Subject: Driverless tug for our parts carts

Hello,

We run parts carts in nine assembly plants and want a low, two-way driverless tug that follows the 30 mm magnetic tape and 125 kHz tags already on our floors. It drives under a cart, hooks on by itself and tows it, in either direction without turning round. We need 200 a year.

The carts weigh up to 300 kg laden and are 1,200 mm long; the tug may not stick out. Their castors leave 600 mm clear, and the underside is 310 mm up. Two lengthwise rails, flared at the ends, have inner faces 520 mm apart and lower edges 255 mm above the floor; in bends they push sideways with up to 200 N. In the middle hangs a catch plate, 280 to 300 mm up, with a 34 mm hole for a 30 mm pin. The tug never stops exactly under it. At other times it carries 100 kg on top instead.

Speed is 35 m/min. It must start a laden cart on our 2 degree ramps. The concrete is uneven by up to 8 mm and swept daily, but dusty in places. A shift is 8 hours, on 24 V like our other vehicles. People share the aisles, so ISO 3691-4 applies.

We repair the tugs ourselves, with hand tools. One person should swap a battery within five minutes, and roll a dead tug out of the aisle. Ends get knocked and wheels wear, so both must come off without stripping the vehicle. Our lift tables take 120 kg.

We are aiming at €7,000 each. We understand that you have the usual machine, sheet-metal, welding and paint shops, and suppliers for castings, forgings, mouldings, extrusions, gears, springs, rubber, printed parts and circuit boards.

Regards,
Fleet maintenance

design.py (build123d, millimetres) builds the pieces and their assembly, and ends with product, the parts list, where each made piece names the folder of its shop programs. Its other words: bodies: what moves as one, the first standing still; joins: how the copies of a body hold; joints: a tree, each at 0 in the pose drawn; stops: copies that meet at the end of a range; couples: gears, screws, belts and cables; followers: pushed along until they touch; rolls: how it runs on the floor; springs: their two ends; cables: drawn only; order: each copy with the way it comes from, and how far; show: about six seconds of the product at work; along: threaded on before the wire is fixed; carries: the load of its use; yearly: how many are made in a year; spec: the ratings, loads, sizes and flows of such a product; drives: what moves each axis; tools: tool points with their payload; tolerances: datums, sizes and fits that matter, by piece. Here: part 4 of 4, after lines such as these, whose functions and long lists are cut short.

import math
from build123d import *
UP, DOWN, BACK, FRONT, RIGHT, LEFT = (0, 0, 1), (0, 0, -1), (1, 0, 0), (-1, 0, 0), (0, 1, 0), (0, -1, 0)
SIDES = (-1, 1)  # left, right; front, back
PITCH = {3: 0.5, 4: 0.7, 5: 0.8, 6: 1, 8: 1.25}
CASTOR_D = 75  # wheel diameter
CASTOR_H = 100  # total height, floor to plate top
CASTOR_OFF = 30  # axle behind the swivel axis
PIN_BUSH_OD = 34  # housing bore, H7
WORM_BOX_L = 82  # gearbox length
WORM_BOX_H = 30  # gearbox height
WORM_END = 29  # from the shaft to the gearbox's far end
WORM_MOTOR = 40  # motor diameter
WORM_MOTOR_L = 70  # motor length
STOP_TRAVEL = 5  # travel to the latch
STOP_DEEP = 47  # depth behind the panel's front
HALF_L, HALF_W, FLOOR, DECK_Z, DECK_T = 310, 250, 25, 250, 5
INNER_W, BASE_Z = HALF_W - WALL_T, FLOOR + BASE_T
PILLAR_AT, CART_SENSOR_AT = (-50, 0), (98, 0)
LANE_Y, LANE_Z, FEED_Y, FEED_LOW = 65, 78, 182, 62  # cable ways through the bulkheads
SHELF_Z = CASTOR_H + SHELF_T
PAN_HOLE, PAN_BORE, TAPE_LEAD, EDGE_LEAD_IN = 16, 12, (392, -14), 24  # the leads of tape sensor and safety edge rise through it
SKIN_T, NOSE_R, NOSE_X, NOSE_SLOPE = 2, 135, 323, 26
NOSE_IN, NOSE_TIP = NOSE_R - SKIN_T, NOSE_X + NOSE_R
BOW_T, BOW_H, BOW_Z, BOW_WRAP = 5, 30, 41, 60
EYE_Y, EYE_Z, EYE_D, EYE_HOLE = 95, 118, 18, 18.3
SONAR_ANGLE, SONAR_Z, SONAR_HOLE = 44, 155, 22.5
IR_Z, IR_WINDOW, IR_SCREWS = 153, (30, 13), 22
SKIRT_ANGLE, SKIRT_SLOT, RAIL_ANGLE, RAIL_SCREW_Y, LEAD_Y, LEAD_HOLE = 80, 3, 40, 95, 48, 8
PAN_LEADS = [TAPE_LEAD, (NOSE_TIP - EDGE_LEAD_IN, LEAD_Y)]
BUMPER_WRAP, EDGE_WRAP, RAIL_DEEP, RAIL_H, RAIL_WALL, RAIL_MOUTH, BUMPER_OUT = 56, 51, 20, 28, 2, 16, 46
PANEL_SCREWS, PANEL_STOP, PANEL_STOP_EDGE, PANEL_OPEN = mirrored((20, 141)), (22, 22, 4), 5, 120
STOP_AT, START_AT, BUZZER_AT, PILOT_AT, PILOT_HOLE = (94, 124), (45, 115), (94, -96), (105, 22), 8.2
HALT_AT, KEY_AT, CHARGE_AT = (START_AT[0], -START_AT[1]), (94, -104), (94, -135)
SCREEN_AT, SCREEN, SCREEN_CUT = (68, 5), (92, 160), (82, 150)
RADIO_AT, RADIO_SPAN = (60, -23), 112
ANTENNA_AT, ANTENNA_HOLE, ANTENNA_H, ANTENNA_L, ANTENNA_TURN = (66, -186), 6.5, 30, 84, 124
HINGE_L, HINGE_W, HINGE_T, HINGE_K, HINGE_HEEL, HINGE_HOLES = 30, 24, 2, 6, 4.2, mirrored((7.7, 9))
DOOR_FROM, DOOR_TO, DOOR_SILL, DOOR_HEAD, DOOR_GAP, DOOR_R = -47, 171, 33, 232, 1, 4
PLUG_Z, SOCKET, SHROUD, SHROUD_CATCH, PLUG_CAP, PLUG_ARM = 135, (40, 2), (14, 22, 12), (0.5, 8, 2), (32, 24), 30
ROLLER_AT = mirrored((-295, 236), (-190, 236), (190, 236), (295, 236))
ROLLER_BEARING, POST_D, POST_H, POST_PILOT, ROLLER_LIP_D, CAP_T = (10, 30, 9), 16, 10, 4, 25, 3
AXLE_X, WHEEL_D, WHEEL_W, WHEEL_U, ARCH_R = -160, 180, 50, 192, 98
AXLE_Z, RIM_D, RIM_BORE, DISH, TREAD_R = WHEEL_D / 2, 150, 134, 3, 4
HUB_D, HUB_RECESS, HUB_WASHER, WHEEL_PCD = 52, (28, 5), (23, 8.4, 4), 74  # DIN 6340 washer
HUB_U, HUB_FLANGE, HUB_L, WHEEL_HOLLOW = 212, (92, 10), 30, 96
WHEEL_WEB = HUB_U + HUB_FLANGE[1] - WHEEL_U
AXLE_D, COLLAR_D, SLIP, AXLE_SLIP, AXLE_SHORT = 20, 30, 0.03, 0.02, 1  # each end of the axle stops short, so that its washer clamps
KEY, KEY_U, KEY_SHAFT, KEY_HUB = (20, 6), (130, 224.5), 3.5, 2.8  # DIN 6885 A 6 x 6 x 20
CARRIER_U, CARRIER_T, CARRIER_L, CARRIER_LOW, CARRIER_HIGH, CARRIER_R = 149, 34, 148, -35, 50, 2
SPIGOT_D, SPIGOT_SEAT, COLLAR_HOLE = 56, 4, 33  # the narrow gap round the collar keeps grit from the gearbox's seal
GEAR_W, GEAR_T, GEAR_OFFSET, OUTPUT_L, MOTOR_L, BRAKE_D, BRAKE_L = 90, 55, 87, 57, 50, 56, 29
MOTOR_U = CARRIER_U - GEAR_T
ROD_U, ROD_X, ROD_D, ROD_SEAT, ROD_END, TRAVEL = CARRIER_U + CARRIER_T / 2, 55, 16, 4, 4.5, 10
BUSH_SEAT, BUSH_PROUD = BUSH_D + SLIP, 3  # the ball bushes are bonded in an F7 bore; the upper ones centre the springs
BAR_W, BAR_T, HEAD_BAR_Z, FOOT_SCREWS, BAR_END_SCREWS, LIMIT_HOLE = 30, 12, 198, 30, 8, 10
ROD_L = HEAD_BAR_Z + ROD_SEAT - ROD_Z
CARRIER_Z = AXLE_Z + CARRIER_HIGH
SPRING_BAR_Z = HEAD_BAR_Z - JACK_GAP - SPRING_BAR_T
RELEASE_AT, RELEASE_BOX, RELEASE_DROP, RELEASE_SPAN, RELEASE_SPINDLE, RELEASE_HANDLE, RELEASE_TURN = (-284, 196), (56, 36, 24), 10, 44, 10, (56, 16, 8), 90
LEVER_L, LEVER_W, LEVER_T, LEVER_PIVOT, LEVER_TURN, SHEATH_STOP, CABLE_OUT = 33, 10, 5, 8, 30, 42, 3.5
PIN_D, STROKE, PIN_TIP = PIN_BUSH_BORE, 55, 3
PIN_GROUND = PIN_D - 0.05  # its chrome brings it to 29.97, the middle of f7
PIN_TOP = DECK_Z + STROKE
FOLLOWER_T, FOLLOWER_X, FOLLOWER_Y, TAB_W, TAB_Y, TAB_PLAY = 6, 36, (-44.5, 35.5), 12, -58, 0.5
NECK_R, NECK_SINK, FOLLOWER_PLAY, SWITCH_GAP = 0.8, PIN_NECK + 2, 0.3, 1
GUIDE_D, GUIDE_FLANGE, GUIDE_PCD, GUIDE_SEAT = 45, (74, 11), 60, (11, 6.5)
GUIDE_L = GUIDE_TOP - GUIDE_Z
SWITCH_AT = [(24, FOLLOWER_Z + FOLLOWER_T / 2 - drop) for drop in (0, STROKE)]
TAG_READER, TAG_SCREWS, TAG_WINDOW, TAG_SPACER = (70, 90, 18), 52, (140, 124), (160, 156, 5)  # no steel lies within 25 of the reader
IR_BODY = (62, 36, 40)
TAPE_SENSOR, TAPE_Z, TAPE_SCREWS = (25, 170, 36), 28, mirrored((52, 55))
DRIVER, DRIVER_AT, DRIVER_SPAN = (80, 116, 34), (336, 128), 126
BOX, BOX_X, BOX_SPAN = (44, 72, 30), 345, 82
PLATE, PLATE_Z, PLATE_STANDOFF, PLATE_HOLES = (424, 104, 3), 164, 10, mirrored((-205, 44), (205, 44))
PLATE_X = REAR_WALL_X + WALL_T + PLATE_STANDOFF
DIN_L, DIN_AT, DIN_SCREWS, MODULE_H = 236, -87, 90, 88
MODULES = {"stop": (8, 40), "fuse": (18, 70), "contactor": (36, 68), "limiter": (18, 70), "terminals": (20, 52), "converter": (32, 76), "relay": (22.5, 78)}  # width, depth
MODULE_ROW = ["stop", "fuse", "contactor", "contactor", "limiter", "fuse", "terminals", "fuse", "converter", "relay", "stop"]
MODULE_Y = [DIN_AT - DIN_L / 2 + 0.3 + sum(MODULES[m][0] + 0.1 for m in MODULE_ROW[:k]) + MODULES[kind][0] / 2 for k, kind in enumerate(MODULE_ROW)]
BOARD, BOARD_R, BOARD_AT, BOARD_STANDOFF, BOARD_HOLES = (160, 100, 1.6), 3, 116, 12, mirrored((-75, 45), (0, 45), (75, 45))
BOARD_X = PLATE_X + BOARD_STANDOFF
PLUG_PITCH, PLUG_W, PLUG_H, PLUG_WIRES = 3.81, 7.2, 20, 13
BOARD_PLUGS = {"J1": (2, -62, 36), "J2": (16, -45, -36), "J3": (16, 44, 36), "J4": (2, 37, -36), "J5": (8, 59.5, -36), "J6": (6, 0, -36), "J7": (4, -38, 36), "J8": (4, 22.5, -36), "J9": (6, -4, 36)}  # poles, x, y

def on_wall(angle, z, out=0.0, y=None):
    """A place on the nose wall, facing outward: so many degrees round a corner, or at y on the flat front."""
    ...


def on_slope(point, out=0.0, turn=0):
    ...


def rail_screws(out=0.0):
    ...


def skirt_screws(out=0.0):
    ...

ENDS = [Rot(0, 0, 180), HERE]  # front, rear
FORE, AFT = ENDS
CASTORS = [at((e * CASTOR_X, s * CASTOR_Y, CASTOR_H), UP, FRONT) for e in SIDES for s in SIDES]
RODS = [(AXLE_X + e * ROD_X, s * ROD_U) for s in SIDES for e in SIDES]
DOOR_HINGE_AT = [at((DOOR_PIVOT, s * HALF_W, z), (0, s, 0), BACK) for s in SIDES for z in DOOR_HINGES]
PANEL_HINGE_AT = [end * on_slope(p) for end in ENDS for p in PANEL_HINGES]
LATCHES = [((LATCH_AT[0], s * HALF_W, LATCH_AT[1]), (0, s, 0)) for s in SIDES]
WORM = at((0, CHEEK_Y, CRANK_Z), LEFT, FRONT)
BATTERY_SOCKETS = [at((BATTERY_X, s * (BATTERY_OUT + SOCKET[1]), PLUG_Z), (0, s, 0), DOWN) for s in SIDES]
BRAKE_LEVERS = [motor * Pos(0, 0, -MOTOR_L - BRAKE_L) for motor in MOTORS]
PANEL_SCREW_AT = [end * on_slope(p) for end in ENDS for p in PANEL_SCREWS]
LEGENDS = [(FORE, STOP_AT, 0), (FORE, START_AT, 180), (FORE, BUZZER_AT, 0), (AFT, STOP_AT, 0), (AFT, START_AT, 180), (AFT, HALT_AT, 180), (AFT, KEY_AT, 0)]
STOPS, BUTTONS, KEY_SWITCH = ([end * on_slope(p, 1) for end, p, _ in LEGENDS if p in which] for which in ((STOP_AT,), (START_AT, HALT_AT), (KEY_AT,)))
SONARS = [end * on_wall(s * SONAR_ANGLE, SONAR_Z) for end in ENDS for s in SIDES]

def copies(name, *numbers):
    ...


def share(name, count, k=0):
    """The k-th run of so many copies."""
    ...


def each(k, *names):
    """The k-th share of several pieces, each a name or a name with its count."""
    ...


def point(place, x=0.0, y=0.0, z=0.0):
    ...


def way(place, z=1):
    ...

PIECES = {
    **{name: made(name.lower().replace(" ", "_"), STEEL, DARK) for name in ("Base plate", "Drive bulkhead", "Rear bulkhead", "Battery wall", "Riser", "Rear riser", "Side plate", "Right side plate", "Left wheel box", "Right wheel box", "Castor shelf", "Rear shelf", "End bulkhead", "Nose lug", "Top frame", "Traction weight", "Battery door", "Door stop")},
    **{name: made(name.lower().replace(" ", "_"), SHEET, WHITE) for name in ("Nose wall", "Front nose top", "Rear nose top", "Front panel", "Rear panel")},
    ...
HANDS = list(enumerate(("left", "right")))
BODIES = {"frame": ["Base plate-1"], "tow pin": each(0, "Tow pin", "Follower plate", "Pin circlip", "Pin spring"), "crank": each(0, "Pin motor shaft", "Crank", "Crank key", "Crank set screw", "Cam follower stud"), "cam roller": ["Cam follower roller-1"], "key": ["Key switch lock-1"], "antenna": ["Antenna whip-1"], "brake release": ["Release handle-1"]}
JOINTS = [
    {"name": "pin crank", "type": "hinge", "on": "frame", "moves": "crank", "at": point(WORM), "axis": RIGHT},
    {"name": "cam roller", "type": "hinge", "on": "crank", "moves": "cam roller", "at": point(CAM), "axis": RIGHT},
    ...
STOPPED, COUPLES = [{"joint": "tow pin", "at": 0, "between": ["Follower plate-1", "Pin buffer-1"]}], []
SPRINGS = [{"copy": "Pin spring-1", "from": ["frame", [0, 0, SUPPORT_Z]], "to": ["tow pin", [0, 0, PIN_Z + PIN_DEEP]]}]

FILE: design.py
for k, hand in HANDS:
    s, carrier, wheel, lever, door, latch = SIDES[k], *(f"{hand} {body}" for body in ("carrier", "wheel", "brake lever", "door", "latch"))
    BODIES[carrier] = each(k, "Carrier", ("Guide bush", 4), "Gearbox", "Drive motor", "Motor brake", ("Gearbox screw", 4), "Limit rod", "Limit rod locknut", "Bump rubber", "Limit nut")
    BODIES[wheel] = each(k, "Axle", "Axle washer", "Axle screw", ("Key", 2), "Gearbox output", "Hub", "Hub washer", "Hub screw", "Wheel", "Tread", ("Wheel screw", 6))
    BODIES[lever] = each(k, "Brake lever")
    BODIES[door] = [*each(k, "Battery door", ("Hinge moving leaf", 2), "Latch body", "Latch nut"), *share("Hinge screw", 2, 4 * k), *share("Hinge screw", 2, 4 * k + 2)]
    BODIES[latch] = each(k, "Latch handle", "Latch tongue")
    JOINTS += [
        {"name": f"{hand} suspension", "type": "slide", "on": "frame", "moves": carrier, "at": [AXLE_X, s * ROD_U, AXLE_Z], "axis": UP, "range": [-TRAVEL, TRAVEL]},  # it drops only into a hollow of the floor
        {"name": wheel, "type": "hinge", "on": carrier, "moves": wheel, "at": [AXLE_X, s * (WHEEL_U + WHEEL_W / 2), AXLE_Z], "axis": RIGHT},
        {"name": lever, "type": "hinge", "on": carrier, "moves": lever, "at": point(BRAKE_LEVERS[k]), "axis": way(BRAKE_LEVERS[k], -1), "range": [0, LEVER_TURN]},
        {"name": door, "type": "hinge", "on": "frame", "moves": door, "at": point(DOOR_HINGE_AT[2 * k], z=HINGE_K / 2), "axis": [0, 0, -s], "range": [0, 179], "after": {latch: 90}},
        {"name": latch, "type": "hinge", "on": door, "moves": latch, "at": LATCHES[k][0], "axis": LEFT, "range": [0, 90], "holds_by": each(k, "Latch handle", "Latch body")},
    ]
    COUPLES.append({"follows": lever, "drive": "brake release", "ratio": LEVER_TURN / RELEASE_TURN, "cable": True})  # a drum of radius 11 in the release body draws each wire in by 17
    STOPPED += [{"joint": f"{hand} suspension", "at": end, "between": each(k, stop, "Head bar")} for end, stop in ((-TRAVEL, "Limit nut"), (TRAVEL, "Bump rubber"))]
    STOPPED.append({"joint": door, "at": 0, "between": each(k, "Battery door", "Door stop")})
    SPRINGS += [{"copy": spring, "from": [carrier, [x, y, CARRIER_Z]], "to": ["frame", [x, y, SPRING_BAR_Z]]} for spring, (x, y) in zip(share("Wheel spring", 2, k), RODS[2 * k:])]
for k, castor in enumerate(CASTORS):
    fork, wheel = f"castor swivel {k + 1}", f"castor wheel {k + 1}"
    BODIES |= {fork: each(k, "Castor fork"), wheel: each(k, "Castor wheel")}
    JOINTS += [{"name": fork, "type": "hinge", "on": "frame", "moves": fork, "at": point(castor), "axis": UP}, {"name": wheel, "type": "hinge", "on": fork, "moves": wheel, "at": point(castor, -CASTOR_OFF, 0, CASTOR_D / 2 - CASTOR_H), "axis": RIGHT}]
for k, (x, y) in enumerate(ROLLER_AT):
    roller = f"guide roller {k + 1}"
    BODIES[roller] = each(k, "Guide roller", "Roller bearing outer ring")
    JOINTS.append({"name": roller, "type": "hinge", "on": "frame", "moves": roller, "at": [x, y, DECK_Z + POST_H], "axis": UP})
NOSE_TOPS, PANELS, FLAPS = ("Front nose top-1", "Rear nose top-1"), ("Front panel-1", "Rear panel-1"), ("front panel", "rear panel")
ON_PANELS = [each(0, "Warning buzzer", "Pilot lamp", "Pilot lamp nut", "Radio modem", ("Radio screw", 2)),
             ["Push button body-3", "Push button contacts-3", *each(0, "Key switch body", "Key switch contacts", "Touch screen", "Charge socket", "Charge socket nut")]]
for k, flap in enumerate(FLAPS):  # with its two screws out and the antenna up, each panel folds outward over the nose
    screws, undone = {f"{flap} screw {j + 1}": 2 * k + j for j in (0, 1)}, round(360 * 6 / PITCH[4])
    BODIES[flap] = [PANELS[k], *ON_PANELS[k], *each(k, "Emergency stop body", "Emergency stop contacts", "Push button body", "Push button contacts"), *share("Stop hinge moving leaf", 2, k),
                    *[copy for j, (end, _, _) in enumerate(LEGENDS) if end is ENDS[k] for copy in each(j, "Legend holder", "Legend card", "Panel nut")],
                    *[copy for j in screws.values() for copy in share("Hinge screw", 2, 8 + 2 * j) + share("Hinge nut", 2, 2 * j)]]
    for name, j in screws.items():
        BODIES[name] = each(j, "Panel screw")
        JOINTS.append({"name": name, "type": "screw", "on": "frame", "moves": name, "at": point(PANEL_SCREW_AT[j]), "axis": way(PANEL_SCREW_AT[j]), "pitch": PITCH[4], "range": [0, undone], "comes_out": True})
    JOINTS.append({"name": flap, "type": "hinge", "on": "frame", "moves": flap, "at": point(PANEL_HINGE_AT[2 * k], z=HINGE_K / 2), "axis": [0, SIDES[k], 0], "range": [0, PANEL_OPEN],
                   "after": dict.fromkeys(screws, undone) | ({} if k else {"antenna": 90}), "holds_by": [*each(2 * k, "Panel screw"), PANELS[k]]})
    STOPPED.append({"joint": flap, "at": 0, "between": [PANELS[k], *each(2 * k, "Panel stop")]})
    STOPPED.append({"joint": flap, "at": PANEL_OPEN, "between": each(2 * k, "Stop hinge moving leaf", "Stop hinge fixed leaf")})
JOINTS.append({"name": "key", "type": "hinge", "on": FLAPS[1], "moves": "key", "at": point(KEY_SWITCH[0]), "axis": way(KEY_SWITCH[0]), "range": [0, 90], "holds_by": ["Key switch lock-1", "Key switch body-1"]})
for name, k, cap, body, place, travel in zip(("front stop", "rear stop", "front start", "rear start", "halt"), (0, 1, 0, 1, 1), (*share("Emergency stop head", 2), *share("Start button", 2), "Halt button-1"),
                                             (*share("Emergency stop body", 2), *share("Push button body", 3)), STOPS + BUTTONS, (STOP_TRAVEL, STOP_TRAVEL, 4, 4, 4)):
    BODIES[name] = [cap]  # the stop heads latch and the others spring back, by springs inside the bought units
    JOINTS.append({"name": name, "type": "slide", "on": FLAPS[k], "moves": name, "at": point(place), "axis": way(place, -1), "range": [0, travel], "holds_by": [cap, body]})

# Joins
JOINS = [[f"{a}-1", f"{b}-1", "weld"] for a in ("Drive bulkhead", "Rear bulkhead") for b in ("Base plate", "Top frame")]
JOINS += [["Pin circlip-1", "Tow pin-1", "snap"], ["Touch screen-1", "Rear panel-1", "snap"]]
JOINS += [[bush, "Pin guide-1", "press"] for bush in share("Pin bush", 2)] + [[ring, "Pin guide-1", "glue"] for ring in ("Pin buffer-1", "Pin wiper-1")]
JOINS += [[ring, wall, "snap"] for ring, wall in zip(share("Grommet", 6) + share("Pan grommet", 2), ["Drive bulkhead-1"] * 2 + ["Rear bulkhead-1"] * 4 + ["Rear pan-1"] * 2)]
RAIL_UNITS = [*share("Rail end stop", 2), *share("Contactor", 2), *each(0, "Main fuse", "Inrush limiter", "Drive fuse", "Logic fuse", "Power terminals", "Logic converter", "Safety relay")]
BOARD_UNITS = each(0, ("Two pole plug", 2), ("Four pole plug", 2), ("Six pole plug", 2), "Eight pole plug", ("Sixteen pole plug", 2))
SIDE_PLATES, WHEEL_BOXES = ("Side plate-1", "Right side plate-1"), ("Left wheel box-1", "Right wheel box-1")
RISERS, SHELVES = each(0, "Riser", "Rear riser"), each(0, "Castor shelf", "Rear shelf")
JOINS += [[module, "Mounting rail-1", "snap"] for module in RAIL_UNITS] + [[plug, "Control board-1", "solder"] for plug in BOARD_UNITS]  # the headers are soldered, and their plugs pull off
JOINS += [[pressed, sheet, "press"] for pressed, sheet in zip(share("Plate nut", 6) + share("Board standoff", 6), ["Rear bulkhead-1"] * 4 + ["Electrical plate-1"] * 8)]
for k, (side, box) in enumerate(zip(SIDE_PLATES, WHEEL_BOXES)):
    wall, portal, bow, nose, stop, carrier = each(k, "Battery wall", "End bulkhead", "Bumper bow", "Nose wall", "Door stop", "Carrier")
    JOINS += [[side, other, "weld"] for other in each(0, "Base plate", "Drive bulkhead", "Rear bulkhead", "Top frame", "Rear riser", "Castor shelf", "Rear shelf", ("End bulkhead", 2)) + copies("Nose lug", 2 - k, 3 + k)]
    JOINS += [[box, other, "weld"] for other in (side, *each(0, "Base plate", "Drive bulkhead", "Top frame"))]
    JOINS += [[wall, other, "weld"] for other in each(0, "Base plate", "Drive bulkhead", "Rear bulkhead")]
    JOINS += [[*pair, "weld"] for pair in ((RISERS[k], "Base plate-1"), (RISERS[k], SHELVES[k]), (portal, SHELVES[k]), (portal, "Top frame-1"), (nose, NOSE_TOPS[k]), (bow, nose), (stop, side))]
    JOINS += [[tab, NOSE_TOPS[k], "weld"] for tab in share("Panel stop", 2, k)] + [[clinch, ("Guide cheek-1", "Motor cheek-1")[k], "press"] for clinch in share("Cheek nut", 2, k)]
    JOINS += [[clinch, (PANELS[k], NOSE_TOPS[k])[j // 2 % 2], "press"] for j, clinch in enumerate(share("Hinge nut", 8, k))]
    JOINS += [[clinch, portal, "press"] for clinch in share("Clinch nut", 3, k)] + [[*each(k, "Battery pad"), wall, "glue"]]
    JOINS += [[cap, *each(k, "Safety edge"), "glue"] for cap in share("Safety edge cap", 2, k)] + [[*each(k, "Bump rubber", "Limit rod"), "press"]]
    JOINS += [[bush, carrier, "glue"] for bush in share("Guide bush", 4, k)]
    JOINS += [[*each(k, "Tread", "Wheel"), "overmould"], [*each(k, "Lead bush", "Bumper rail"), "snap"], [*each(k, "Battery plug", "Battery"), "snap"]]
    JOINS.append([*each(k, "Safety edge", "Bumper rail"), "press"])  # its foot is drawn in behind the rail's lips, and grips in the bends
JOINS += [[*each(k, "Legend card", "Legend holder"), "glue"] for k in range(len(LEGENDS))]
JOINS += [[*each(k, "Roller bearing outer ring", "Guide roller"), "press"] for k in range(len(ROLLER_AT))]


# Order of assembly
def put(what, source=None, travel=30, **more):
    return {"put": [what] if isinstance(what, str) else what, **({"from": list(source), "travel": travel} if source else {}), **more}


def group(name, *steps):
    return {"group": name, "steps": list(steps)}


def singly(names, places, travel=30, z=1):
    """One step for each copy, from the way that its place faces."""
    return [put(name, way(place, z), travel) for name, place in zip(names, places)]


def drive_module(k):
    out, inward, name = (0, SIDES[k], 0), (0, -SIDES[k], 0), HANDS[k][1]
    bushes, screws = share("Guide bush", 4, k), share("Rod screw", 4, k)
    return [
        group(f"{name} guide", put(each(k, "Foot bar")), put(share("Guide rod", 2, k), UP, 10), put(screws[::2], DOWN)),
        group(f"{name} module", put(each(k, "Carrier")), put(bushes[::2], UP, 40), put(bushes[1::2], DOWN, 40), put(each(k, "Gearbox", "Gearbox output", "Drive motor", "Motor brake", "Brake lever"), inward),
              put(share("Gearbox screw", 4, k), out, 45), put(each(k, "Limit rod"), UP, 20), put(each(k, "Limit rod locknut"), UP, 100), put(each(k, "Bump rubber"), UP, 95), put(f"@{name} guide", DOWN, 170),
              put(share("Wheel spring", 2, k), UP, 70), put(each(k, "Spring bar"), UP, 55), put(each(k, "Head bar"), UP, 40), put(screws[1::2], UP), put(each(k, "Limit nut"), UP, 20),
              put(share("Preload screw", 2, k), UP), put(share("Preload locknut", 2, k), UP, 20)),
        put(f"@{name} module", path=[[0, -SIDES[k] * 5, 0], [-14, 0, 0], [0, 0, 260]]), put(share("Head bar screw", 2, k), BACK, 20), put(share("Foot bar screw", 2, k), DOWN),
        group(f"{name} axle", put(each(k, "Axle")), put(share("Key", 2, k), (-SIDES[k], 0, 0), 10)), put(f"@{name} axle", out, 160), *[put(part, path=[[0, -SIDES[k] * 25, 0], [-70, 0, 0], [0, 0, 200]]) for part in each(k, "Axle washer", "Axle screw")],
    ]


def wheel_steps(k):
    out, name = (0, SIDES[k], 0), HANDS[k][1]
    return [group(f"{name} wheel", put(each(k, "Wheel")), put(each(k, "Tread"), in_place="poured")), put(each(k, "Hub"), out, 45), put(each(k, "Hub washer"), out), put(each(k, "Hub screw"), out),
            put(f"@{name} wheel", out, 70), put(share("Wheel screw", 6, k), out, 40)]


def hinge_steps(hinge, k, first, out):
    """The k-th pair of hinges: onto their door or panel, and then the screws into what carries them."""
    leaves = [put(each(j, f"{hinge} moving leaf", f"{hinge} fixed leaf"), out, 15) for j in (2 * k, 2 * k + 1)]
    return [[*leaves, put(share("Hinge screw", 2, 2 * first) + share("Hinge screw", 2, 2 * first + 2), out, 15)], put(share("Hinge screw", 2, 2 * first + 1) + share("Hinge screw", 2, 2 * first + 3), out, 15)]


def battery_steps(k):
    out, inward, name = (0, SIDES[k], 0), (0, -SIDES[k], 0), HANDS[k][1]
    hinges, hang = hinge_steps("Hinge", k, 2 * k, out)
    return [*[put(runner, path=[[0, 0, 10], [0, SIDES[k] * 170, 0]]) for runner in share("Battery runner", 2, k)], put(share("Runner screw", 4, k), DOWN),
            put(each(k, "Battery pad"), out, 170), put(each(k, "Battery"), out, 170), put(each(k, "Clamp bar"), out), put(share("Clamp screw", 2, k), out, 40), put(each(k, "Battery plug"), out),
            group(f"{name} door", put(each(k, "Battery door")), put(each(k, "Latch body", "Latch handle"), out), put(each(k, "Latch nut"), inward), put(each(k, "Latch tongue"), inward), *hinges),
            put(f"@{name} door", turn={"at": [DOOR_FROM, SIDES[k] * HALF_W, 0], "axis": [0, 0, SIDES[k]], "angle": 30}, path=[[20, SIDES[k] * 6, 0], [0, SIDES[k] * 60, 0]]), hang]


def nose_steps(k):
    end, name = ENDS[k], ("front", "rear")[k]
    out, inward, above, below = (SIDES[k], 0, 0), (-SIDES[k], 0, 0), way(end * on_slope((0, 0))), way(end * on_slope((0, 0)), -1)
    legends = [j for j, (which, _, _) in enumerate(LEGENDS) if which is end]
    hinges, hang = hinge_steps("Stop hinge", k, 4 + 2 * k, above)
    buttons = [each(k, "Emergency stop body", "Emergency stop head"), each(k, "Push button body", "Start button")]
    buttons += [["Push button body-3", "Halt button-1"], each(0, "Key switch body", "Key switch lock")] if k else [["Warning buzzer-1"]]
    contacts = each(k, "Emergency stop contacts", "Push button contacts") + (["Push button contacts-3", "Key switch contacts-1"] if k else [])
    own = ([put("Touch screen-1", above, 35), put("Charge socket-1", above), put("Charge socket nut-1", below)] if k else
           [put("Pilot lamp-1", above), put("Pilot lamp nut-1", below), put("Radio modem-1", below), put(share("Radio screw", 2), above)])
    sonars = SONARS[2 * k:2 * k + 2]
    panel_nuts, top_nuts = (share("Hinge nut", 2, 4 * k + leaf) + share("Hinge nut", 2, 4 * k + leaf + 2) for leaf in (0, 1))
    return [
        group(f"{name} panel", put(PANELS[k]), put(panel_nuts, below, 4), *[put(each(j, "Legend holder", "Legend card"), above, 10) for j in legends], *[put(button, above, 45) for button in buttons],
              put([f"Panel nut-{j + 1}" for j in legends], below, 45), put(contacts, below, 10), *own, *hinges),
        group(f"{name} nose", put(NOSE_TOPS[k]), put(top_nuts, below, 4), put(share("Panel stop", 2, k), below, 10), put(each(k, "Nose wall"), DOWN, 80), put(each(k, "Bumper bow"), DOWN, 40),
              put(each(k, "Nose handle"), above), put(share("Handle screw", 2, k), below, 10), *singly(share("Ultrasonic sensor", 2, k), sonars), *singly(share("Ultrasonic sensor nut", 2, k), sonars, 25, -1),
              put(share("Photoelectric sensor", 2, k), out, 40), put(share("Photoelectric sensor nut", 2, k), inward, 40), put(each(k, "Obstacle sensor"), inward, 10), put(share("Obstacle sensor screw", 2, k), out),
              *([] if k else [put(each(0, "Antenna base", "Antenna whip"), above), put("Antenna nut-1", below, 12)]),
              put(each(k, "Bumper rail"), out, 90), *singly(share("Bumper screw", 5, k), [end * p for p in rail_screws()])),
        put(f"@{name} nose", out, 170), put(share("Nose washer", 3, k), out, 10), put(share("Nose screw", 3, k), out, 80), *singly(share("Skirt screw", 2, k), [end * p for p in skirt_screws()]),
        put(each(k, "Lead bush"), inward, 14), put(each(k, "Safety edge", ("Safety edge cap", 2)), in_place="threaded"),
        put(f"@{name} panel", above, 70, **({} if k else {"aside": {"Antenna whip-1": [0, 70, 0]}})), hang, put(share("Panel screw", 2, k), above),  # the whip is folded out of its way
    ]


ORDER = [
    group("rear bulkhead", put("Rear bulkhead-1"), put(share("Plate nut", 4), FRONT, 4)), put("Base plate-1"), put("Drive bulkhead-1", UP), put("@rear bulkhead", UP),
    *[group(f"end bulkhead {k + 1}", put(each(k, "End bulkhead")), put(share("Clinch nut", 3, k), (-s, 0, 0), 4)) for k, s in enumerate(SIDES)],
    put(share("Battery wall", 2), UP, 220), put(RISERS, UP), put(SHELVES, UP), put("@end bulkhead 1", UP), put("@end bulkhead 2", UP), put(list(WHEEL_BOXES), UP, 220),
    put("Side plate-1", LEFT), put("Right side plate-1", RIGHT), put(share("Door stop", 2), BACK, 20), put(share("Nose lug", 4), DOWN, 40), put("Top frame-1", UP),
    put("Release body-1", path=[[0, -60, 0], [-60, 0, 0]]), put(share("Release screw", 2), RIGHT), put("Release handle-1", RIGHT),
    put("Traction weight-1", FRONT, 200), put(share("Weight screw", 4), DOWN, 60), put("Rear pan-1", BACK, 200), put(share("Pan screw", 6), DOWN), put(share("Pan grommet", 2), UP, 10),
    put(share("Grommet", 6), FRONT, 10), *[put(each(k, "Castor plate", "Castor fork", "Castor wheel"), DOWN, 110) for k in range(4)],
    *[put(share("Castor screw", 16)[k::2], path=[[0, 0, -32], [0, -s * 14, 0], [0, 0, -80]]) for k, s in enumerate(SIDES)],
    put("Spring rod-1", UP), put("Pin foot screw-1", DOWN), put("Pin spring-1", UP, 130),
    group("guide cheek", put("Guide cheek-1"), put(share("Cheek nut", 2), UP, 6)),
    group("pin drive", put("Motor cheek-1"), put(share("Cheek nut", 2, 1), UP, 6), put(each(0, "Pin gearbox", "Pin motor", "Pin motor tags", "Pin motor shaft"), RIGHT), put(share("Pin motor screw", 4), LEFT), put("Crank key-1", BACK, 10), put("Crank-1", LEFT), put("Crank set screw-1", BACK, 12),
          put(each(0, "Cam follower stud", "Cam follower roller"), LEFT)),
    group("pin guide", put("Pin guide-1"), put("Pin bush-1", DOWN), put("Pin bush-2", UP), put("Pin buffer-1", DOWN), put("Pin wiper-1", UP)),
    group("pin unit", put("Pin head-1"), put("@pin guide", UP, 90), put(share("Bush screw", 4), UP), put("Deck pillar-1", UP), put("Tow pin-1", UP, 120), put("Follower plate-1", DOWN), put("Pin circlip-1", DOWN),
          put("@guide cheek", LEFT), put("@pin drive", RIGHT), put(share("Cheek screw", 2), LEFT), put(share("Cheek screw", 2, 1), RIGHT), put(share("Pin position sensor", 2), LEFT), put(share("Position sensor nut", 2), LEFT)),
    put("@pin unit", UP, 280), put(copies("Pin foot screw", 2, 3, 4, 5), DOWN), put(share("Pin head screw", 2), path=[[-60, 0, 0], [0, 0, 50]]),
    group("tag reader", put("Reader spacer-1"), put("Tag reader-1", UP), put(share("Reader screw", 2), DOWN), put(share("Reader nut", 2), UP, 12)),
    put("@tag reader", path=[[0, 0, 90], [-30, 0, 0], [0, 0, 150]]), put(share("Spacer screw", 4), UP),
    *drive_module(0), *drive_module(1), *wheel_steps(0), *wheel_steps(1),
    *[step for k in (0, 1) for step in (group(f"tape sensor {k + 1}", put(each(k, "Sensor bracket")), put(each(k, "Tape sensor"), (SIDES[k], 0, 0)), put(share("Tape sensor screw", 2, k), (-SIDES[k], 0, 0))),
                                        put(f"@tape sensor {k + 1}", DOWN, 90))], put(share("Bracket screw", 4), DOWN, 15),
    put(share("Plate standoff", 4), BACK, 12),
    group("electrical plate", put("Electrical plate-1"), put(copies("Plate nut", 5, 6), FRONT, 4), put(share("Board standoff", 6), FRONT, 15), put("Mounting rail-1", BACK), put(share("Mounting rail screw", 2), BACK), put(RAIL_UNITS[:1], BACK), *[put(module, BACK) for module in RAIL_UNITS[1:]],
          group("board", put("Control board-1"), put(BOARD_UNITS, BACK)), put("@board", BACK), put("Board cover-1", BACK, 40), put(share("Board screw", 6), BACK)),
    put("@electrical plate", BACK, 180), put(share("Plate screw", 4), BACK, 12),
    put(share("Motor driver", 2), path=[[0, 0, 5], [-100, 0, 0]]), put(share("Driver screw", 4), UP, 15), put(share("Junction box", 2), UP), put(share("Junction box screw", 4), UP, 15),
    *nose_steps(0), *nose_steps(1),
    *battery_steps(0), *battery_steps(1),
    *[group(f"roller {k + 1}", put(each(k, "Guide roller")), put(each(k, "Roller bearing outer ring", "Roller bearing inner ring"), DOWN)) for k in range(len(ROLLER_AT))],
    group("deck", put("Deck-1"), put("Cart sensor-1", UP), put("Cart sensor nut-1", DOWN), put(share("Roller post", 8), UP), *[put(f"@roller {k + 1}", UP) for k in range(len(ROLLER_AT))],
          put(share("Roller cap", 8), UP), put(share("Roller screw", 8), UP, 45), put(share("Roller nut", 8), DOWN)),
    put("@deck", UP, 90), put(share("Deck screw", 8), UP),
]


# Cables; the ties that bundle them are left out
def cable(d, colour, *corners, first="frame", last="frame", bend=None):
    """A cable along a line of corners, each of them rounded; either end may lie on another body."""
    corners = [Vector(p) for p in corners]
    ways = [(b - a).normalized() for a, b in zip(corners, corners[1:])]
    through = [(corners[0], ways[0])]
    for corner, before, after in zip(corners[1:], ways, ways[1:]):
        back = (bend or CABLE_BEND) * d * math.tan(math.radians(before.get_angle(after)) / 2)
        through += [(corner - before * back, before), (corner + after * back, after)]
    through = [["frame", *([round(v, 2) for v in vector] for vector in pair)] for pair in (*through, (corners[-1], ways[-1]))]
    through[0][0], through[-1][0] = first, last
    return {"d": d, "finish": f"{colour} rubber", "through": through}


def terminal(unit, end, x, dy=0.0, rise=0.0):
    """A point over the top (1) or under the bottom (-1) of the rail's unit with this number."""
    return (x, MODULE_Y[unit] + dy, PLATE_Z + end * (MODULE_H / 2 + rise))


def jumper(d, colour, a, b, end, x, dy=(0, 0), rise=20):
    return cable(d, colour, terminal(a, end, x, dy[0]), terminal(a, end, x, dy[0], rise), terminal(b, end, x, dy[1], rise), terminal(b, end, x, dy[1]))


def front_of(unit, end, out=0.0, dy=0.0):
    """A point before the upper or lower terminals of a unit on the rail."""
    return (PLATE_X + PLATE[2] + MODULES[MODULE_ROW[unit]][1] - 12 + out, MODULE_Y[unit] + dy, PLATE_Z + end * 3 * MODULE_H / 8)


def from_plug(name, z, dy=0.0):
    """Where a cable leaves a plug of the board, and its first corner, at height z."""
    _, y, high = BOARD_PLUGS[name]
    x = BOARD_X + BOARD[2] + PLUG_WIRES
    return (x, BOARD_AT + y + dy, PLATE_Z + high + math.copysign(PLUG_W / 2, high)), (x, BOARD_AT + y + dy, z)


def from_battery(k, pole, x):
    """From a pole, -1 or 1, of a battery's plug: down, along the pack and through its grommet as far as x."""
    s, z = SIDES[k], PLUG_Z - PLUG_ARM - 22 + 4 * pole
    start = point(BATTERY_SOCKETS[k], PLUG_ARM, -5 * s * pole, PLUG_CAP[1] / 2)
    return [start, (*start[:2], z), (174, start[1], z), *((along, s * (FEED_Y - 4 * pole), FEED_LOW) for along in (174, x))]


def lane(s, dy, dz, *xs):
    """Points along the power lane (-1) or the signal lane (1), which pass the grommets."""
    return [(x, s * LANE_Y + dy, LANE_Z + dz) for x in xs]


def tail(place, deep, free, x=0.0, y=0.0):
    """Where a cable leaves the back of a panel device, and its first corner."""
    return point(place, x, y, -deep), point(place, x, y, -deep - free)


def box_top(x, y):
    """The way down into a socket on top of the rear junction box."""
    return [(BOX_X + x, y, BOX_TOP + 16), (BOX_X + x, y, BOX_TOP)]


def to_box_face(end, corners, y, z, d=3):
    return cable(d, "black", *corners, point(end, BOX_X + BOX[0] / 2 + 18, y, z), point(end, BOX_X + BOX[0] / 2, y, z))


CABLE_BEND, BOWDEN_BEND, BOX_TOP, BOX_FACE, DRIVER_FACE, FEED_Z = 3.5, 8, SHELF_Z + BOX[2], BOX_X - BOX[0] / 2, DRIVER[0] / 2 - DRIVER_AT[0], 122
MAIN_FUSE, CONTACTOR_1, CONTACTOR_2, LIMITER, DRIVE_FUSE, BUS, LOGIC_FUSE, CONVERTER, RELAY = range(1, 10)
MOTOR_Z, RELEASE_BACK = AXLE_Z + GEAR_OFFSET, INNER_W - RELEASE_BOX[2]

# Batteries, 6 mm2, each unplugged at its door: plus to the main fuse, the link that puts both packs in series, minus to the terminals
CABLES = [cable(5, "red", *from_battery(0, -1, 232), terminal(MAIN_FUSE, -1, 232, 0, 20), terminal(MAIN_FUSE, -1, 232)),
          cable(5, "black", *from_battery(0, 1, 226), *from_battery(1, 1, 226)[::-1]),
          cable(5, "black", *from_battery(1, -1, 244), (244, MODULE_Y[BUS], FEED_LOW), terminal(BUS, -1, 244))]
# On the rail, 4 mm2 wherever only the main fuse lies ahead: both contactors in series, limiter, drive fuses, logic fuse; then the logic, and each contactor's coil and mirror contact
CABLES += [jumper(4, "red", MAIN_FUSE, CONTACTOR_1, 1, 228, (0, 6)), jumper(4, "red", CONTACTOR_1, CONTACTOR_2, -1, 228), jumper(4, "red", CONTACTOR_2, LIMITER, 1, 228, (-6, 0)),
           cable(4, "red", *(front_of(LIMITER, 1, out, -5.5) for out in (0, 16)), *(front_of(DRIVE_FUSE, 1, out, 5.5) for out in (16, 0))),
           jumper(4, "red", MAIN_FUSE, LOGIC_FUSE, 1, 240), jumper(2.5, "black", BUS, CONVERTER, 1, 248, (0, -8)), jumper(2.5, "red", CONVERTER, RELAY, -1, 240, rise=11),
           jumper(4, "grey", RELAY, CONTACTOR_1, 1, 256), jumper(4, "grey", RELAY, CONTACTOR_2, 1, 264),
           cable(4, "grey", *from_plug("J1", 232), terminal(CONVERTER, 1, 224, 6, 24), terminal(CONVERTER, 1, 224, 6)),
           cable(4, "grey", *from_plug("J7", 225), (248, 40, 225), terminal(RELAY, 1, 248, 0, 17), terminal(RELAY, 1, 248))]
# Power lane: 2 x 2.5 mm2 to each driver, and to each junction box the stop circuit's two channels, its reset and the obstacle sensor's two safety outputs
for colour, source, dy in (("red", DRIVE_FUSE, 0), ("black", BUS, 4)):
    CABLES += [cable(3.5, colour, terminal(source, -1, 232, -4.5), *lane(-1, dy - 11, 0, 232, -190), (-235, dy - 84, FEED_Z), (DRIVER_FACE, dy - 84, FEED_Z)),
               cable(3.5, colour, terminal(source, -1, 238, 4.5), *lane(-1, dy - 1, -8, 238, -100 - dy), (-145 - dy, 82 + dy, 62), (-190, 82 + dy, 62), (-235, 86 + dy, FEED_Z), (DRIVER_FACE, 86 + dy, FEED_Z))]
CABLES += [cable(6, "yellow", terminal(RELAY, -1, 226), (226, MODULE_Y[RELAY], LANE_Z - 1), *lane(-1, 1, -1, 226, -150), (-195, -18, 84), (-235, -18, FEED_Z), (-BOX_FACE, -18, FEED_Z)),
           cable(6, "yellow", front_of(RELAY, -1), front_of(RELAY, -1, 16), (BOX_FACE - 14, MODULE_Y[RELAY], FEED_Z), (BOX_FACE, MODULE_Y[RELAY], FEED_Z))]
for k, hand in HANDS:
    s, carrier, outlet, stop = SIDES[k], f"{hand} carrier", SIDES[k] * (MOTOR_U - MOTOR_L / 2), point(BRAKE_LEVERS[k], SHEATH_STOP + 1.5, LEVER_L, -CABLE_OUT)
    # Each motor's phases and Hall sensors, and each brake's own lead, with a loop for the suspension
    coil_y, ahead = s * (MOTOR_U - MOTOR_L - BRAKE_L / 2), ((-9, -3, 232, -84), (11, 2, 232, -90))[k]
    CABLES += [cable(7, "black", (DRIVER_FACE, s * 135, FEED_Z), (-240, s * 135, FEED_Z), (-240, s * 135, MOTOR_Z), (-305, s * 135, MOTOR_Z), (-305, outlet, MOTOR_Z), (AXLE_X - GEAR_W / 2 - 8, outlet, MOTOR_Z), last=carrier),
               cable(4, "grey", *from_plug("J8", LANE_Z + ahead[1], s * PLUG_PITCH), *lane(1, *ahead), *([(ahead[-1], LANE_Y + ahead[0], 115)] * k), (ahead[-1], coil_y, 100 + 35 * k), (ahead[-1], coil_y, MOTOR_Z), (AXLE_X + BRAKE_D / 2, coil_y, MOTOR_Z), last=carrier)]
    # The Bowden cable of its hand release, from the lever in the side to the brake's lever; its sheath ends at the brake's ear
    x = RELEASE_AT[0] + 8 * s
    CABLES.append(cable(5, "black", (x, RELEASE_BACK, 205), (x, 60, 205), (x, *stop[1:]), stop, first="brake release", last=carrier, bend=BOWDEN_BEND))
    CABLES[-1]["through"].append([f"{hand} brake lever", point(BRAKE_LEVERS[k], LEVER_W / 2, LEVER_L, -CABLE_OUT), list(BACK)])
# Signal lane: the looms and the select lines (violet) to the junction boxes, pin motor, pin and cart sensors; drivers (CAN and select lines), tag reader and release lever go to the front box
CABLES += [cable(8, "grey", *from_plug("J2", LANE_Z + 6, -8), *lane(1, -6, 6, -140), (-190, 18, 84), (-235, 18, FEED_Z), (-BOX_FACE, 18, FEED_Z)),
           cable(8, "grey", *from_plug("J3", 233), (298, 154, 233), (298, 154, FEED_Z + 4), (BOX_X, 90, FEED_Z + 4), (BOX_X, BOX[1] / 2, FEED_Z + 4)),
           cable(4, "violet", *from_plug("J6", LANE_Z + 9), *lane(1, 5, 9, 226, -190), (-235, 30, FEED_Z + 8), (-BOX_FACE, 30, FEED_Z + 8)),
           cable(4, "violet", *from_plug("J9", 229), (286, 112, 229), (286, 112, FEED_Z - 2), (BOX_X - 13, 70, FEED_Z - 2), (BOX_X - 13, BOX[1] / 2, FEED_Z - 2)),
           *[cable(5, "violet", (-BOX_X - 14, s * BOX[1] / 2, FEED_Z + 4), (-BOX_X - 14, s * (DRIVER_AT[1] - DRIVER[1] / 2), FEED_Z + 4)) for s in SIDES],
           cable(4, "grey", (-180, 0, BASE_Z + TAG_SPACER[2] + TAG_READER[2]), (-180, 0, 84), (-235, 0, FEED_Z), (-BOX_FACE, 0, FEED_Z)),
           cable(3, "yellow", (RELEASE_AT[0], RELEASE_BACK, 163), (RELEASE_AT[0], 60, 163), *(point(FORE, *corner) for corner in box_top(-14, -28)))]
for s, colour in zip(SIDES, ("black", "red")):
    tag = point(WORM, WORM_END - WORM_BOX_L - WORM_MOTOR_L - 8, s * 0.33 * WORM_MOTOR, -WORM_BOX_H / 2)
    CABLES.append(cable(2, colour, *from_plug("J4", LANE_Z - 4 + s, s * PLUG_PITCH / 2), *lane(1, 6, s - 4, 236 + 2 * s, 148 + 4 * s), (148 + 4 * s, *tag[1:]), tag))
for k, (x, z) in enumerate(SWITCH_AT):
    CABLES.append(cable(3, "black", *from_plug("J5", LANE_Z - 10, 6 * k - 6), *lane(1, 4 * k - 5, -10, 230 + 4 * k, 160 - 6 * k), (160 - 6 * k, -82, 100 - 6 * k), (70 - 6 * k, -82, z), (x, -82, z), (x, FOLLOWER_Y[0] - SWITCH_GAP - 22, z)))
CABLES.append(cable(3, "black", *from_plug("J5", LANE_Z - 10, 6), *lane(1, 4, -10, 239, 175), (175, 30, 130), (175, -60, 130), (125, -60, 130), (125, 40, 160), (CART_SENSOR_AT[0], 0, 185), (*CART_SENSOR_AT, DECK_Z - 22)))  # its loop lets the deck be lifted and unplugged
# In each nose, every device is plugged into the junction box
for end in ENDS:
    CABLES += [to_box_face(end, tail(end * on_wall(0, IR_Z, -SKIN_T, 0), IR_BODY[2], 14), 0, 131, 5),
               cable(3, "black", *(point(end, *TAPE_LEAD, z) for z in (TAPE_Z + TAPE_SENSOR[2], 116)), point(end, BOX_X + BOX[0] / 2, TAPE_LEAD[1], 116)),
               to_box_face(end, [point(end * on_wall(0, BOW_Z, RAIL_DEEP - RAIL_WALL - 3, LEAD_Y)), *(point(end, *PAN_LEADS[1], z) for z in (BOW_Z, 131))], 14, 131)]
    for s in SIDES:
        CABLES += [cable(3, "black", *tail(end * on_wall(s * SONAR_ANGLE, SONAR_Z), 24, 14), *(point(end, *corner) for corner in box_top(16, s * 20))),
                   to_box_face(end, tail(end * on_wall(0, EYE_Z, 0, s * EYE_Y), 36, 16), s * 28, EYE_Z)]
# What sits on a control panel has a loop in its lead, longer than the fully opened panel needs: out at the first x, back at the second, turning at y and z
for k, d, colour, start, loop, socket in [
    *[(k, 3, "black", tail(on_slope(STOP_AT, 1), STOP_DEEP, 13, 5), (385, 345, -15, 155), box_top(8, 30)) for k in (0, 1)],
    *[(k, 3, "black", tail(on_slope(START_AT, 1), STOP_DEEP, 13, 5), (315, 340, -40, 210), box_top(-14, 28)) for k in (0, 1)],
    (0, 3, "black", tail(on_slope(BUZZER_AT, 1), 40, 14), (360, 330, 25, 160), box_top(8, -30)),
    (0, 3, "black", tail(on_slope(PILOT_AT), 18, 20), (415, 390, 85, 160), box_top(12, 6)),
    (0, 3, "black", tail(on_slope(RADIO_AT), 24, 16), (365, 340, -115, 150), box_top(-8, -8)),
    (0, 2, "black", [point(on_slope(RADIO_AT), 0, -RADIO_SPAN / 2 - y, -13) for y in (5, 21)], (370, 415, -125, 150), tail(on_slope(ANTENNA_AT), 10, 12)[::-1]),
    (1, 3, "black", tail(on_slope(HALT_AT, 1), STOP_DEEP, 13, 5), (355, 325, 50, 155), box_top(-14, -28)),
    (1, 3, "black", tail(on_slope(SCREEN_AT), 26, 16), (360, 315, -90, 165), box_top(-8, -8)),
    (1, 3, "red", tail(on_slope(KEY_AT, 1), STOP_DEEP, 13, 5), (345, 315, 30, 170), [front_of(LOGIC_FUSE, -1, out, 4.5) for out in (30, 0)]),
    (1, 3, "red", tail(on_slope(KEY_AT, 1), STOP_DEEP, 13, -5), (375, 350, 35, 180), [front_of(CONVERTER, 1, out) for out in (30, 0)]),
    (1, 3, "red", tail(on_slope(CHARGE_AT), 18, 24, 0, -3), (350, 390, -185, 205), [front_of(LOGIC_FUSE, -1, out, -4.5) for out in (30, 0)]),
    (1, 3, "black", tail(on_slope(CHARGE_AT), 18, 24, 0, 3), (410, 375, -185, 150), [front_of(BUS, 1, out) for out in (30, 0)]),
    (1, 3, "yellow", tail(on_slope(CHARGE_AT), 18, 24, 4, 0), (385, 355, -195, 170), box_top(8, -30)),
]:
    corners = [*start, *((x, *loop[2:]) for x in loop[:2]), *socket]
    CABLES.append(cable(d, colour, *(point(ENDS[k], *corner) for corner in corners), first=FLAPS[k]))

product = {
    "name": "Low-profile magnetic tape AGV",
    "yearly": 200,
    "pieces": PIECES,
    "bodies": BODIES,
    "joins": JOINS,

    "joints": JOINTS,
    "stops": STOPPED,
    "springs": SPRINGS,
    "couples": COUPLES,
    "followers": [{"joint": "tow pin", "between": ["Follower plate-1", "Cam follower roller-1"], "toward": 1}],
    "rolls": {"along": [1, 0, 0], "wheels": [[f"{hand} wheel", f"Tread-{k + 1}"] for k, hand in HANDS] + [[f"castor wheel {k}", f"Castor wheel-{k}"] for k in range(1, 5)]},
    # 0.64 N m x 50 x 0.85 = 27 N m at the wheel; 3100 rpm / 50 = 372 degrees a second = 35 m/min
    # Each wheel is pressed down with 333 N (springs 207, its own weight 126; the preload screws set 18 either way); at a friction of 0.6 the two grip with 400 N, and with 356 N at full droop.
    # The pull of 325 N takes 346 N on the level; a 300 kg cart takes 220 N on a ramp of 2 degrees, and 343 N to start there at 0.3 m/s2.
    # About the rear castors, turned to their nearer side, the weight (1066 N at 397 mm) outweighs the wheels (666 N at 490 mm) by 97 N m. That pull (at 290 mm) takes 94 N m and the start on the ramp 82,
    # so the nose stays down. The pin crank needs 2.1 N m for its spring alone, and 5.6 N m with 325 N leaning on the pin (friction 0.1 in the bushes and 0.15 at the catch).
    "drives": [*[{"joint": f"{hand} wheel", "by": each(k, "Gearbox", "Gearbox output"), "rated": 27, "peak": 40, "speed": 372, "brake": True} for k, hand in HANDS],
               {"joint": "pin crank", "by": ["Pin gearbox-1", "Pin motor shaft-1"], "rated": 7, "peak": 10, "speed": 120, "brake": True}],
    "tools": [{"on": "Deck-1", "at": [0, -PIN_D, DECK_Z], "payload_kg": 100}],
    "carries": [{"on": ["Deck-1"], "newtons": 1000}],
    # Rails
    #   Battery, 25.6 V 40 Ah, two packs in series, each with its own fuse and cut-off: 920 Wh to use, against 800 Wh for the shift. Main fuse 40 A.
    #   The charge socket (7 A, for a charger of 29.2 V 5 A) feeds it through its own fuse of 6.3 A and the main fuse; its plug opens the stop circuit, so nothing drives on the cord.
    #   Drives, 24 V, 21 A rated and 32 A peak: from the main fuse through both contactors in series and the inrush limiter to a fuse of 20 A for each driver; back through the power terminals.
    #   Logic, 24 V 4 A: from the main fuse through the logic fuse 5 A and the key switch to the isolated converter; it feeds the safety relay and J1.
    #   Safe, 24 V 2.1 A: from the logic rail through the safety relay's third contact to J7; it feeds the brakes, or at a standstill the pin motor.
    #   5 V 0.3 A and 3.3 V 0.1 A: made on the control board.
    # Consumers
    #   Drive motors, 10.5 A rated and 16 A peak, with their Hall encoders: each on its driver (25 A peak) by one cable; CAN from the front junction box, and a driver stops when CAN falls silent.
    #   Brakes, 0.3 A each: on the safe rail, switched by a MOSFET of the board, J8. The lever on the right-hand side opens both without power, and holds the stop circuit open meanwhile.
    #   Pin motor, 1.5 A: on the safe rail, through a fuse of 2.5 A and a bridge that limits it to 2.1 A (10 N m), J4.
    #   Pin position sensors and cart sensor: inputs at J5.
    #   Tape sensors (CAN); tag reader, radio and screen (RS-485); obstacle, start and halt buttons (an input each); buzzer and lamps (an output each):
    #   each by its lead to the junction box of its nose, and from there by the front loom to J2 or the rear loom to J3. Every such sensor gives 24 V while its way is clear, so a dead one reads as an obstacle.
    #   Safety relay (yellow cables, through the junction boxes): it drops both contactors, which cuts the drives, and opens the safe rail, which closes the brakes; J7 reads its signal output.
    #   Its first circuit is both channels of stop buttons, safety edges, release lever and charge socket. Only a start button's second contact resets that, through the mirror contacts of both contactors.
    #   The other two are the obstacle sensors' safety outputs, and reset themselves 2 s after the field is clear. The far zone slows the train first, and the safety edge is the last resort.
    #   Select lines (violet cables, J6 to the front and J9 to the rear): the same wires choose the sensors' fields and release the drivers. FORWARD or REVERSE alone blanks the trailing field, and lets
    #   the wheels turn that way only. CREEP without FAST chooses a field of 50 mm that passes between a cart's legs; without FAST the drivers keep to 6 m/min, from which the train stops in 19 mm.
    "cables": CABLES,
    "tolerances": {name: {"general": "ISO 2768-mK", "features": [{"at": list(on), "size": band, "ra": ra, **({"position": zone[0]} if zone else {})} for on, band, ra, *zone in fits]} for name, fits in {
        "Axle": [((0, (AXLE_D - AXLE_SLIP) / 2, u), "js6", 0.8) for u in KEY_U],
        "Hub": [((-AXLE_D / 2, 0, HUB_FLANGE[1]), "H7", 1.6), (((HUB_D - SLIP) / 2, 0, 2 * HUB_FLANGE[1]), "js7", 1.6)],
        "Wheel": [((HUB_D / 2, 0, WHEEL_WEB + HUB_FLANGE[1]), "H8", 1.6)],
        "Carrier": [((0, SPIGOT_D / 2, SPIGOT_SEAT / 2), "H7", 1.6), *[((e * ROD_X + BUSH_SEAT / 2, 0, CARRIER_T / 2), "JS7", 1.6, 0.05) for e in SIDES]],
        **dict.fromkeys(("Foot bar", "Head bar"), [((ROD_X + ROD_D / 2, 0, BAR_T - ROD_SEAT / 2), "H8", 3.2, 0.1)]),
        "Guide rod": [(((ROD_D - SLIP) / 2, 0, z), "js7", 1.6, 0.05) for z in (ROD_SEAT / 2, ROD_L - ROD_SEAT / 2)],
        "Tow pin": [((PIN_GROUND / 2, 0, STROKE), "js6", 0.4)],  # before chroming
        "Pin guide": [((PIN_BUSH_OD / 2, 0, GUIDE_L / 2), "H7", 1.6), (((GUIDE_D - SLIP) / 2, 0, GUIDE_L / 2), "js7", 1.6)],
    }.items()},
    "order": ORDER,
    "show": [{"move": {"pin crank": 180}, "seconds": 1.5}, {"move": {"roll": -600}, "seconds": 1.8}, {"move": {"pin crank": 360}, "seconds": 1.5}, {"move": {"roll": -1200}, "seconds": 1.8}],
    "spec": {
        "size": [2 * (NOSE_TIP + BUMPER_OUT), None, PIN_TOP],
        "grams": 95000,
        "volts": 24, "watts": 100, "run_hours": 8,
        "loads": [{"on": "Tow pin-1", "newtons": 325, "way": [1, 0, 0], "at": [0, 0, PIN_TOP - 15]}, {"on": "Guide roller-1", "newtons": 200, "way": [0, 1, 0]}],  # twice the drag of a 300 kg cart on a 2 degree ramp, and its rail against a roller in a bend
    },
}
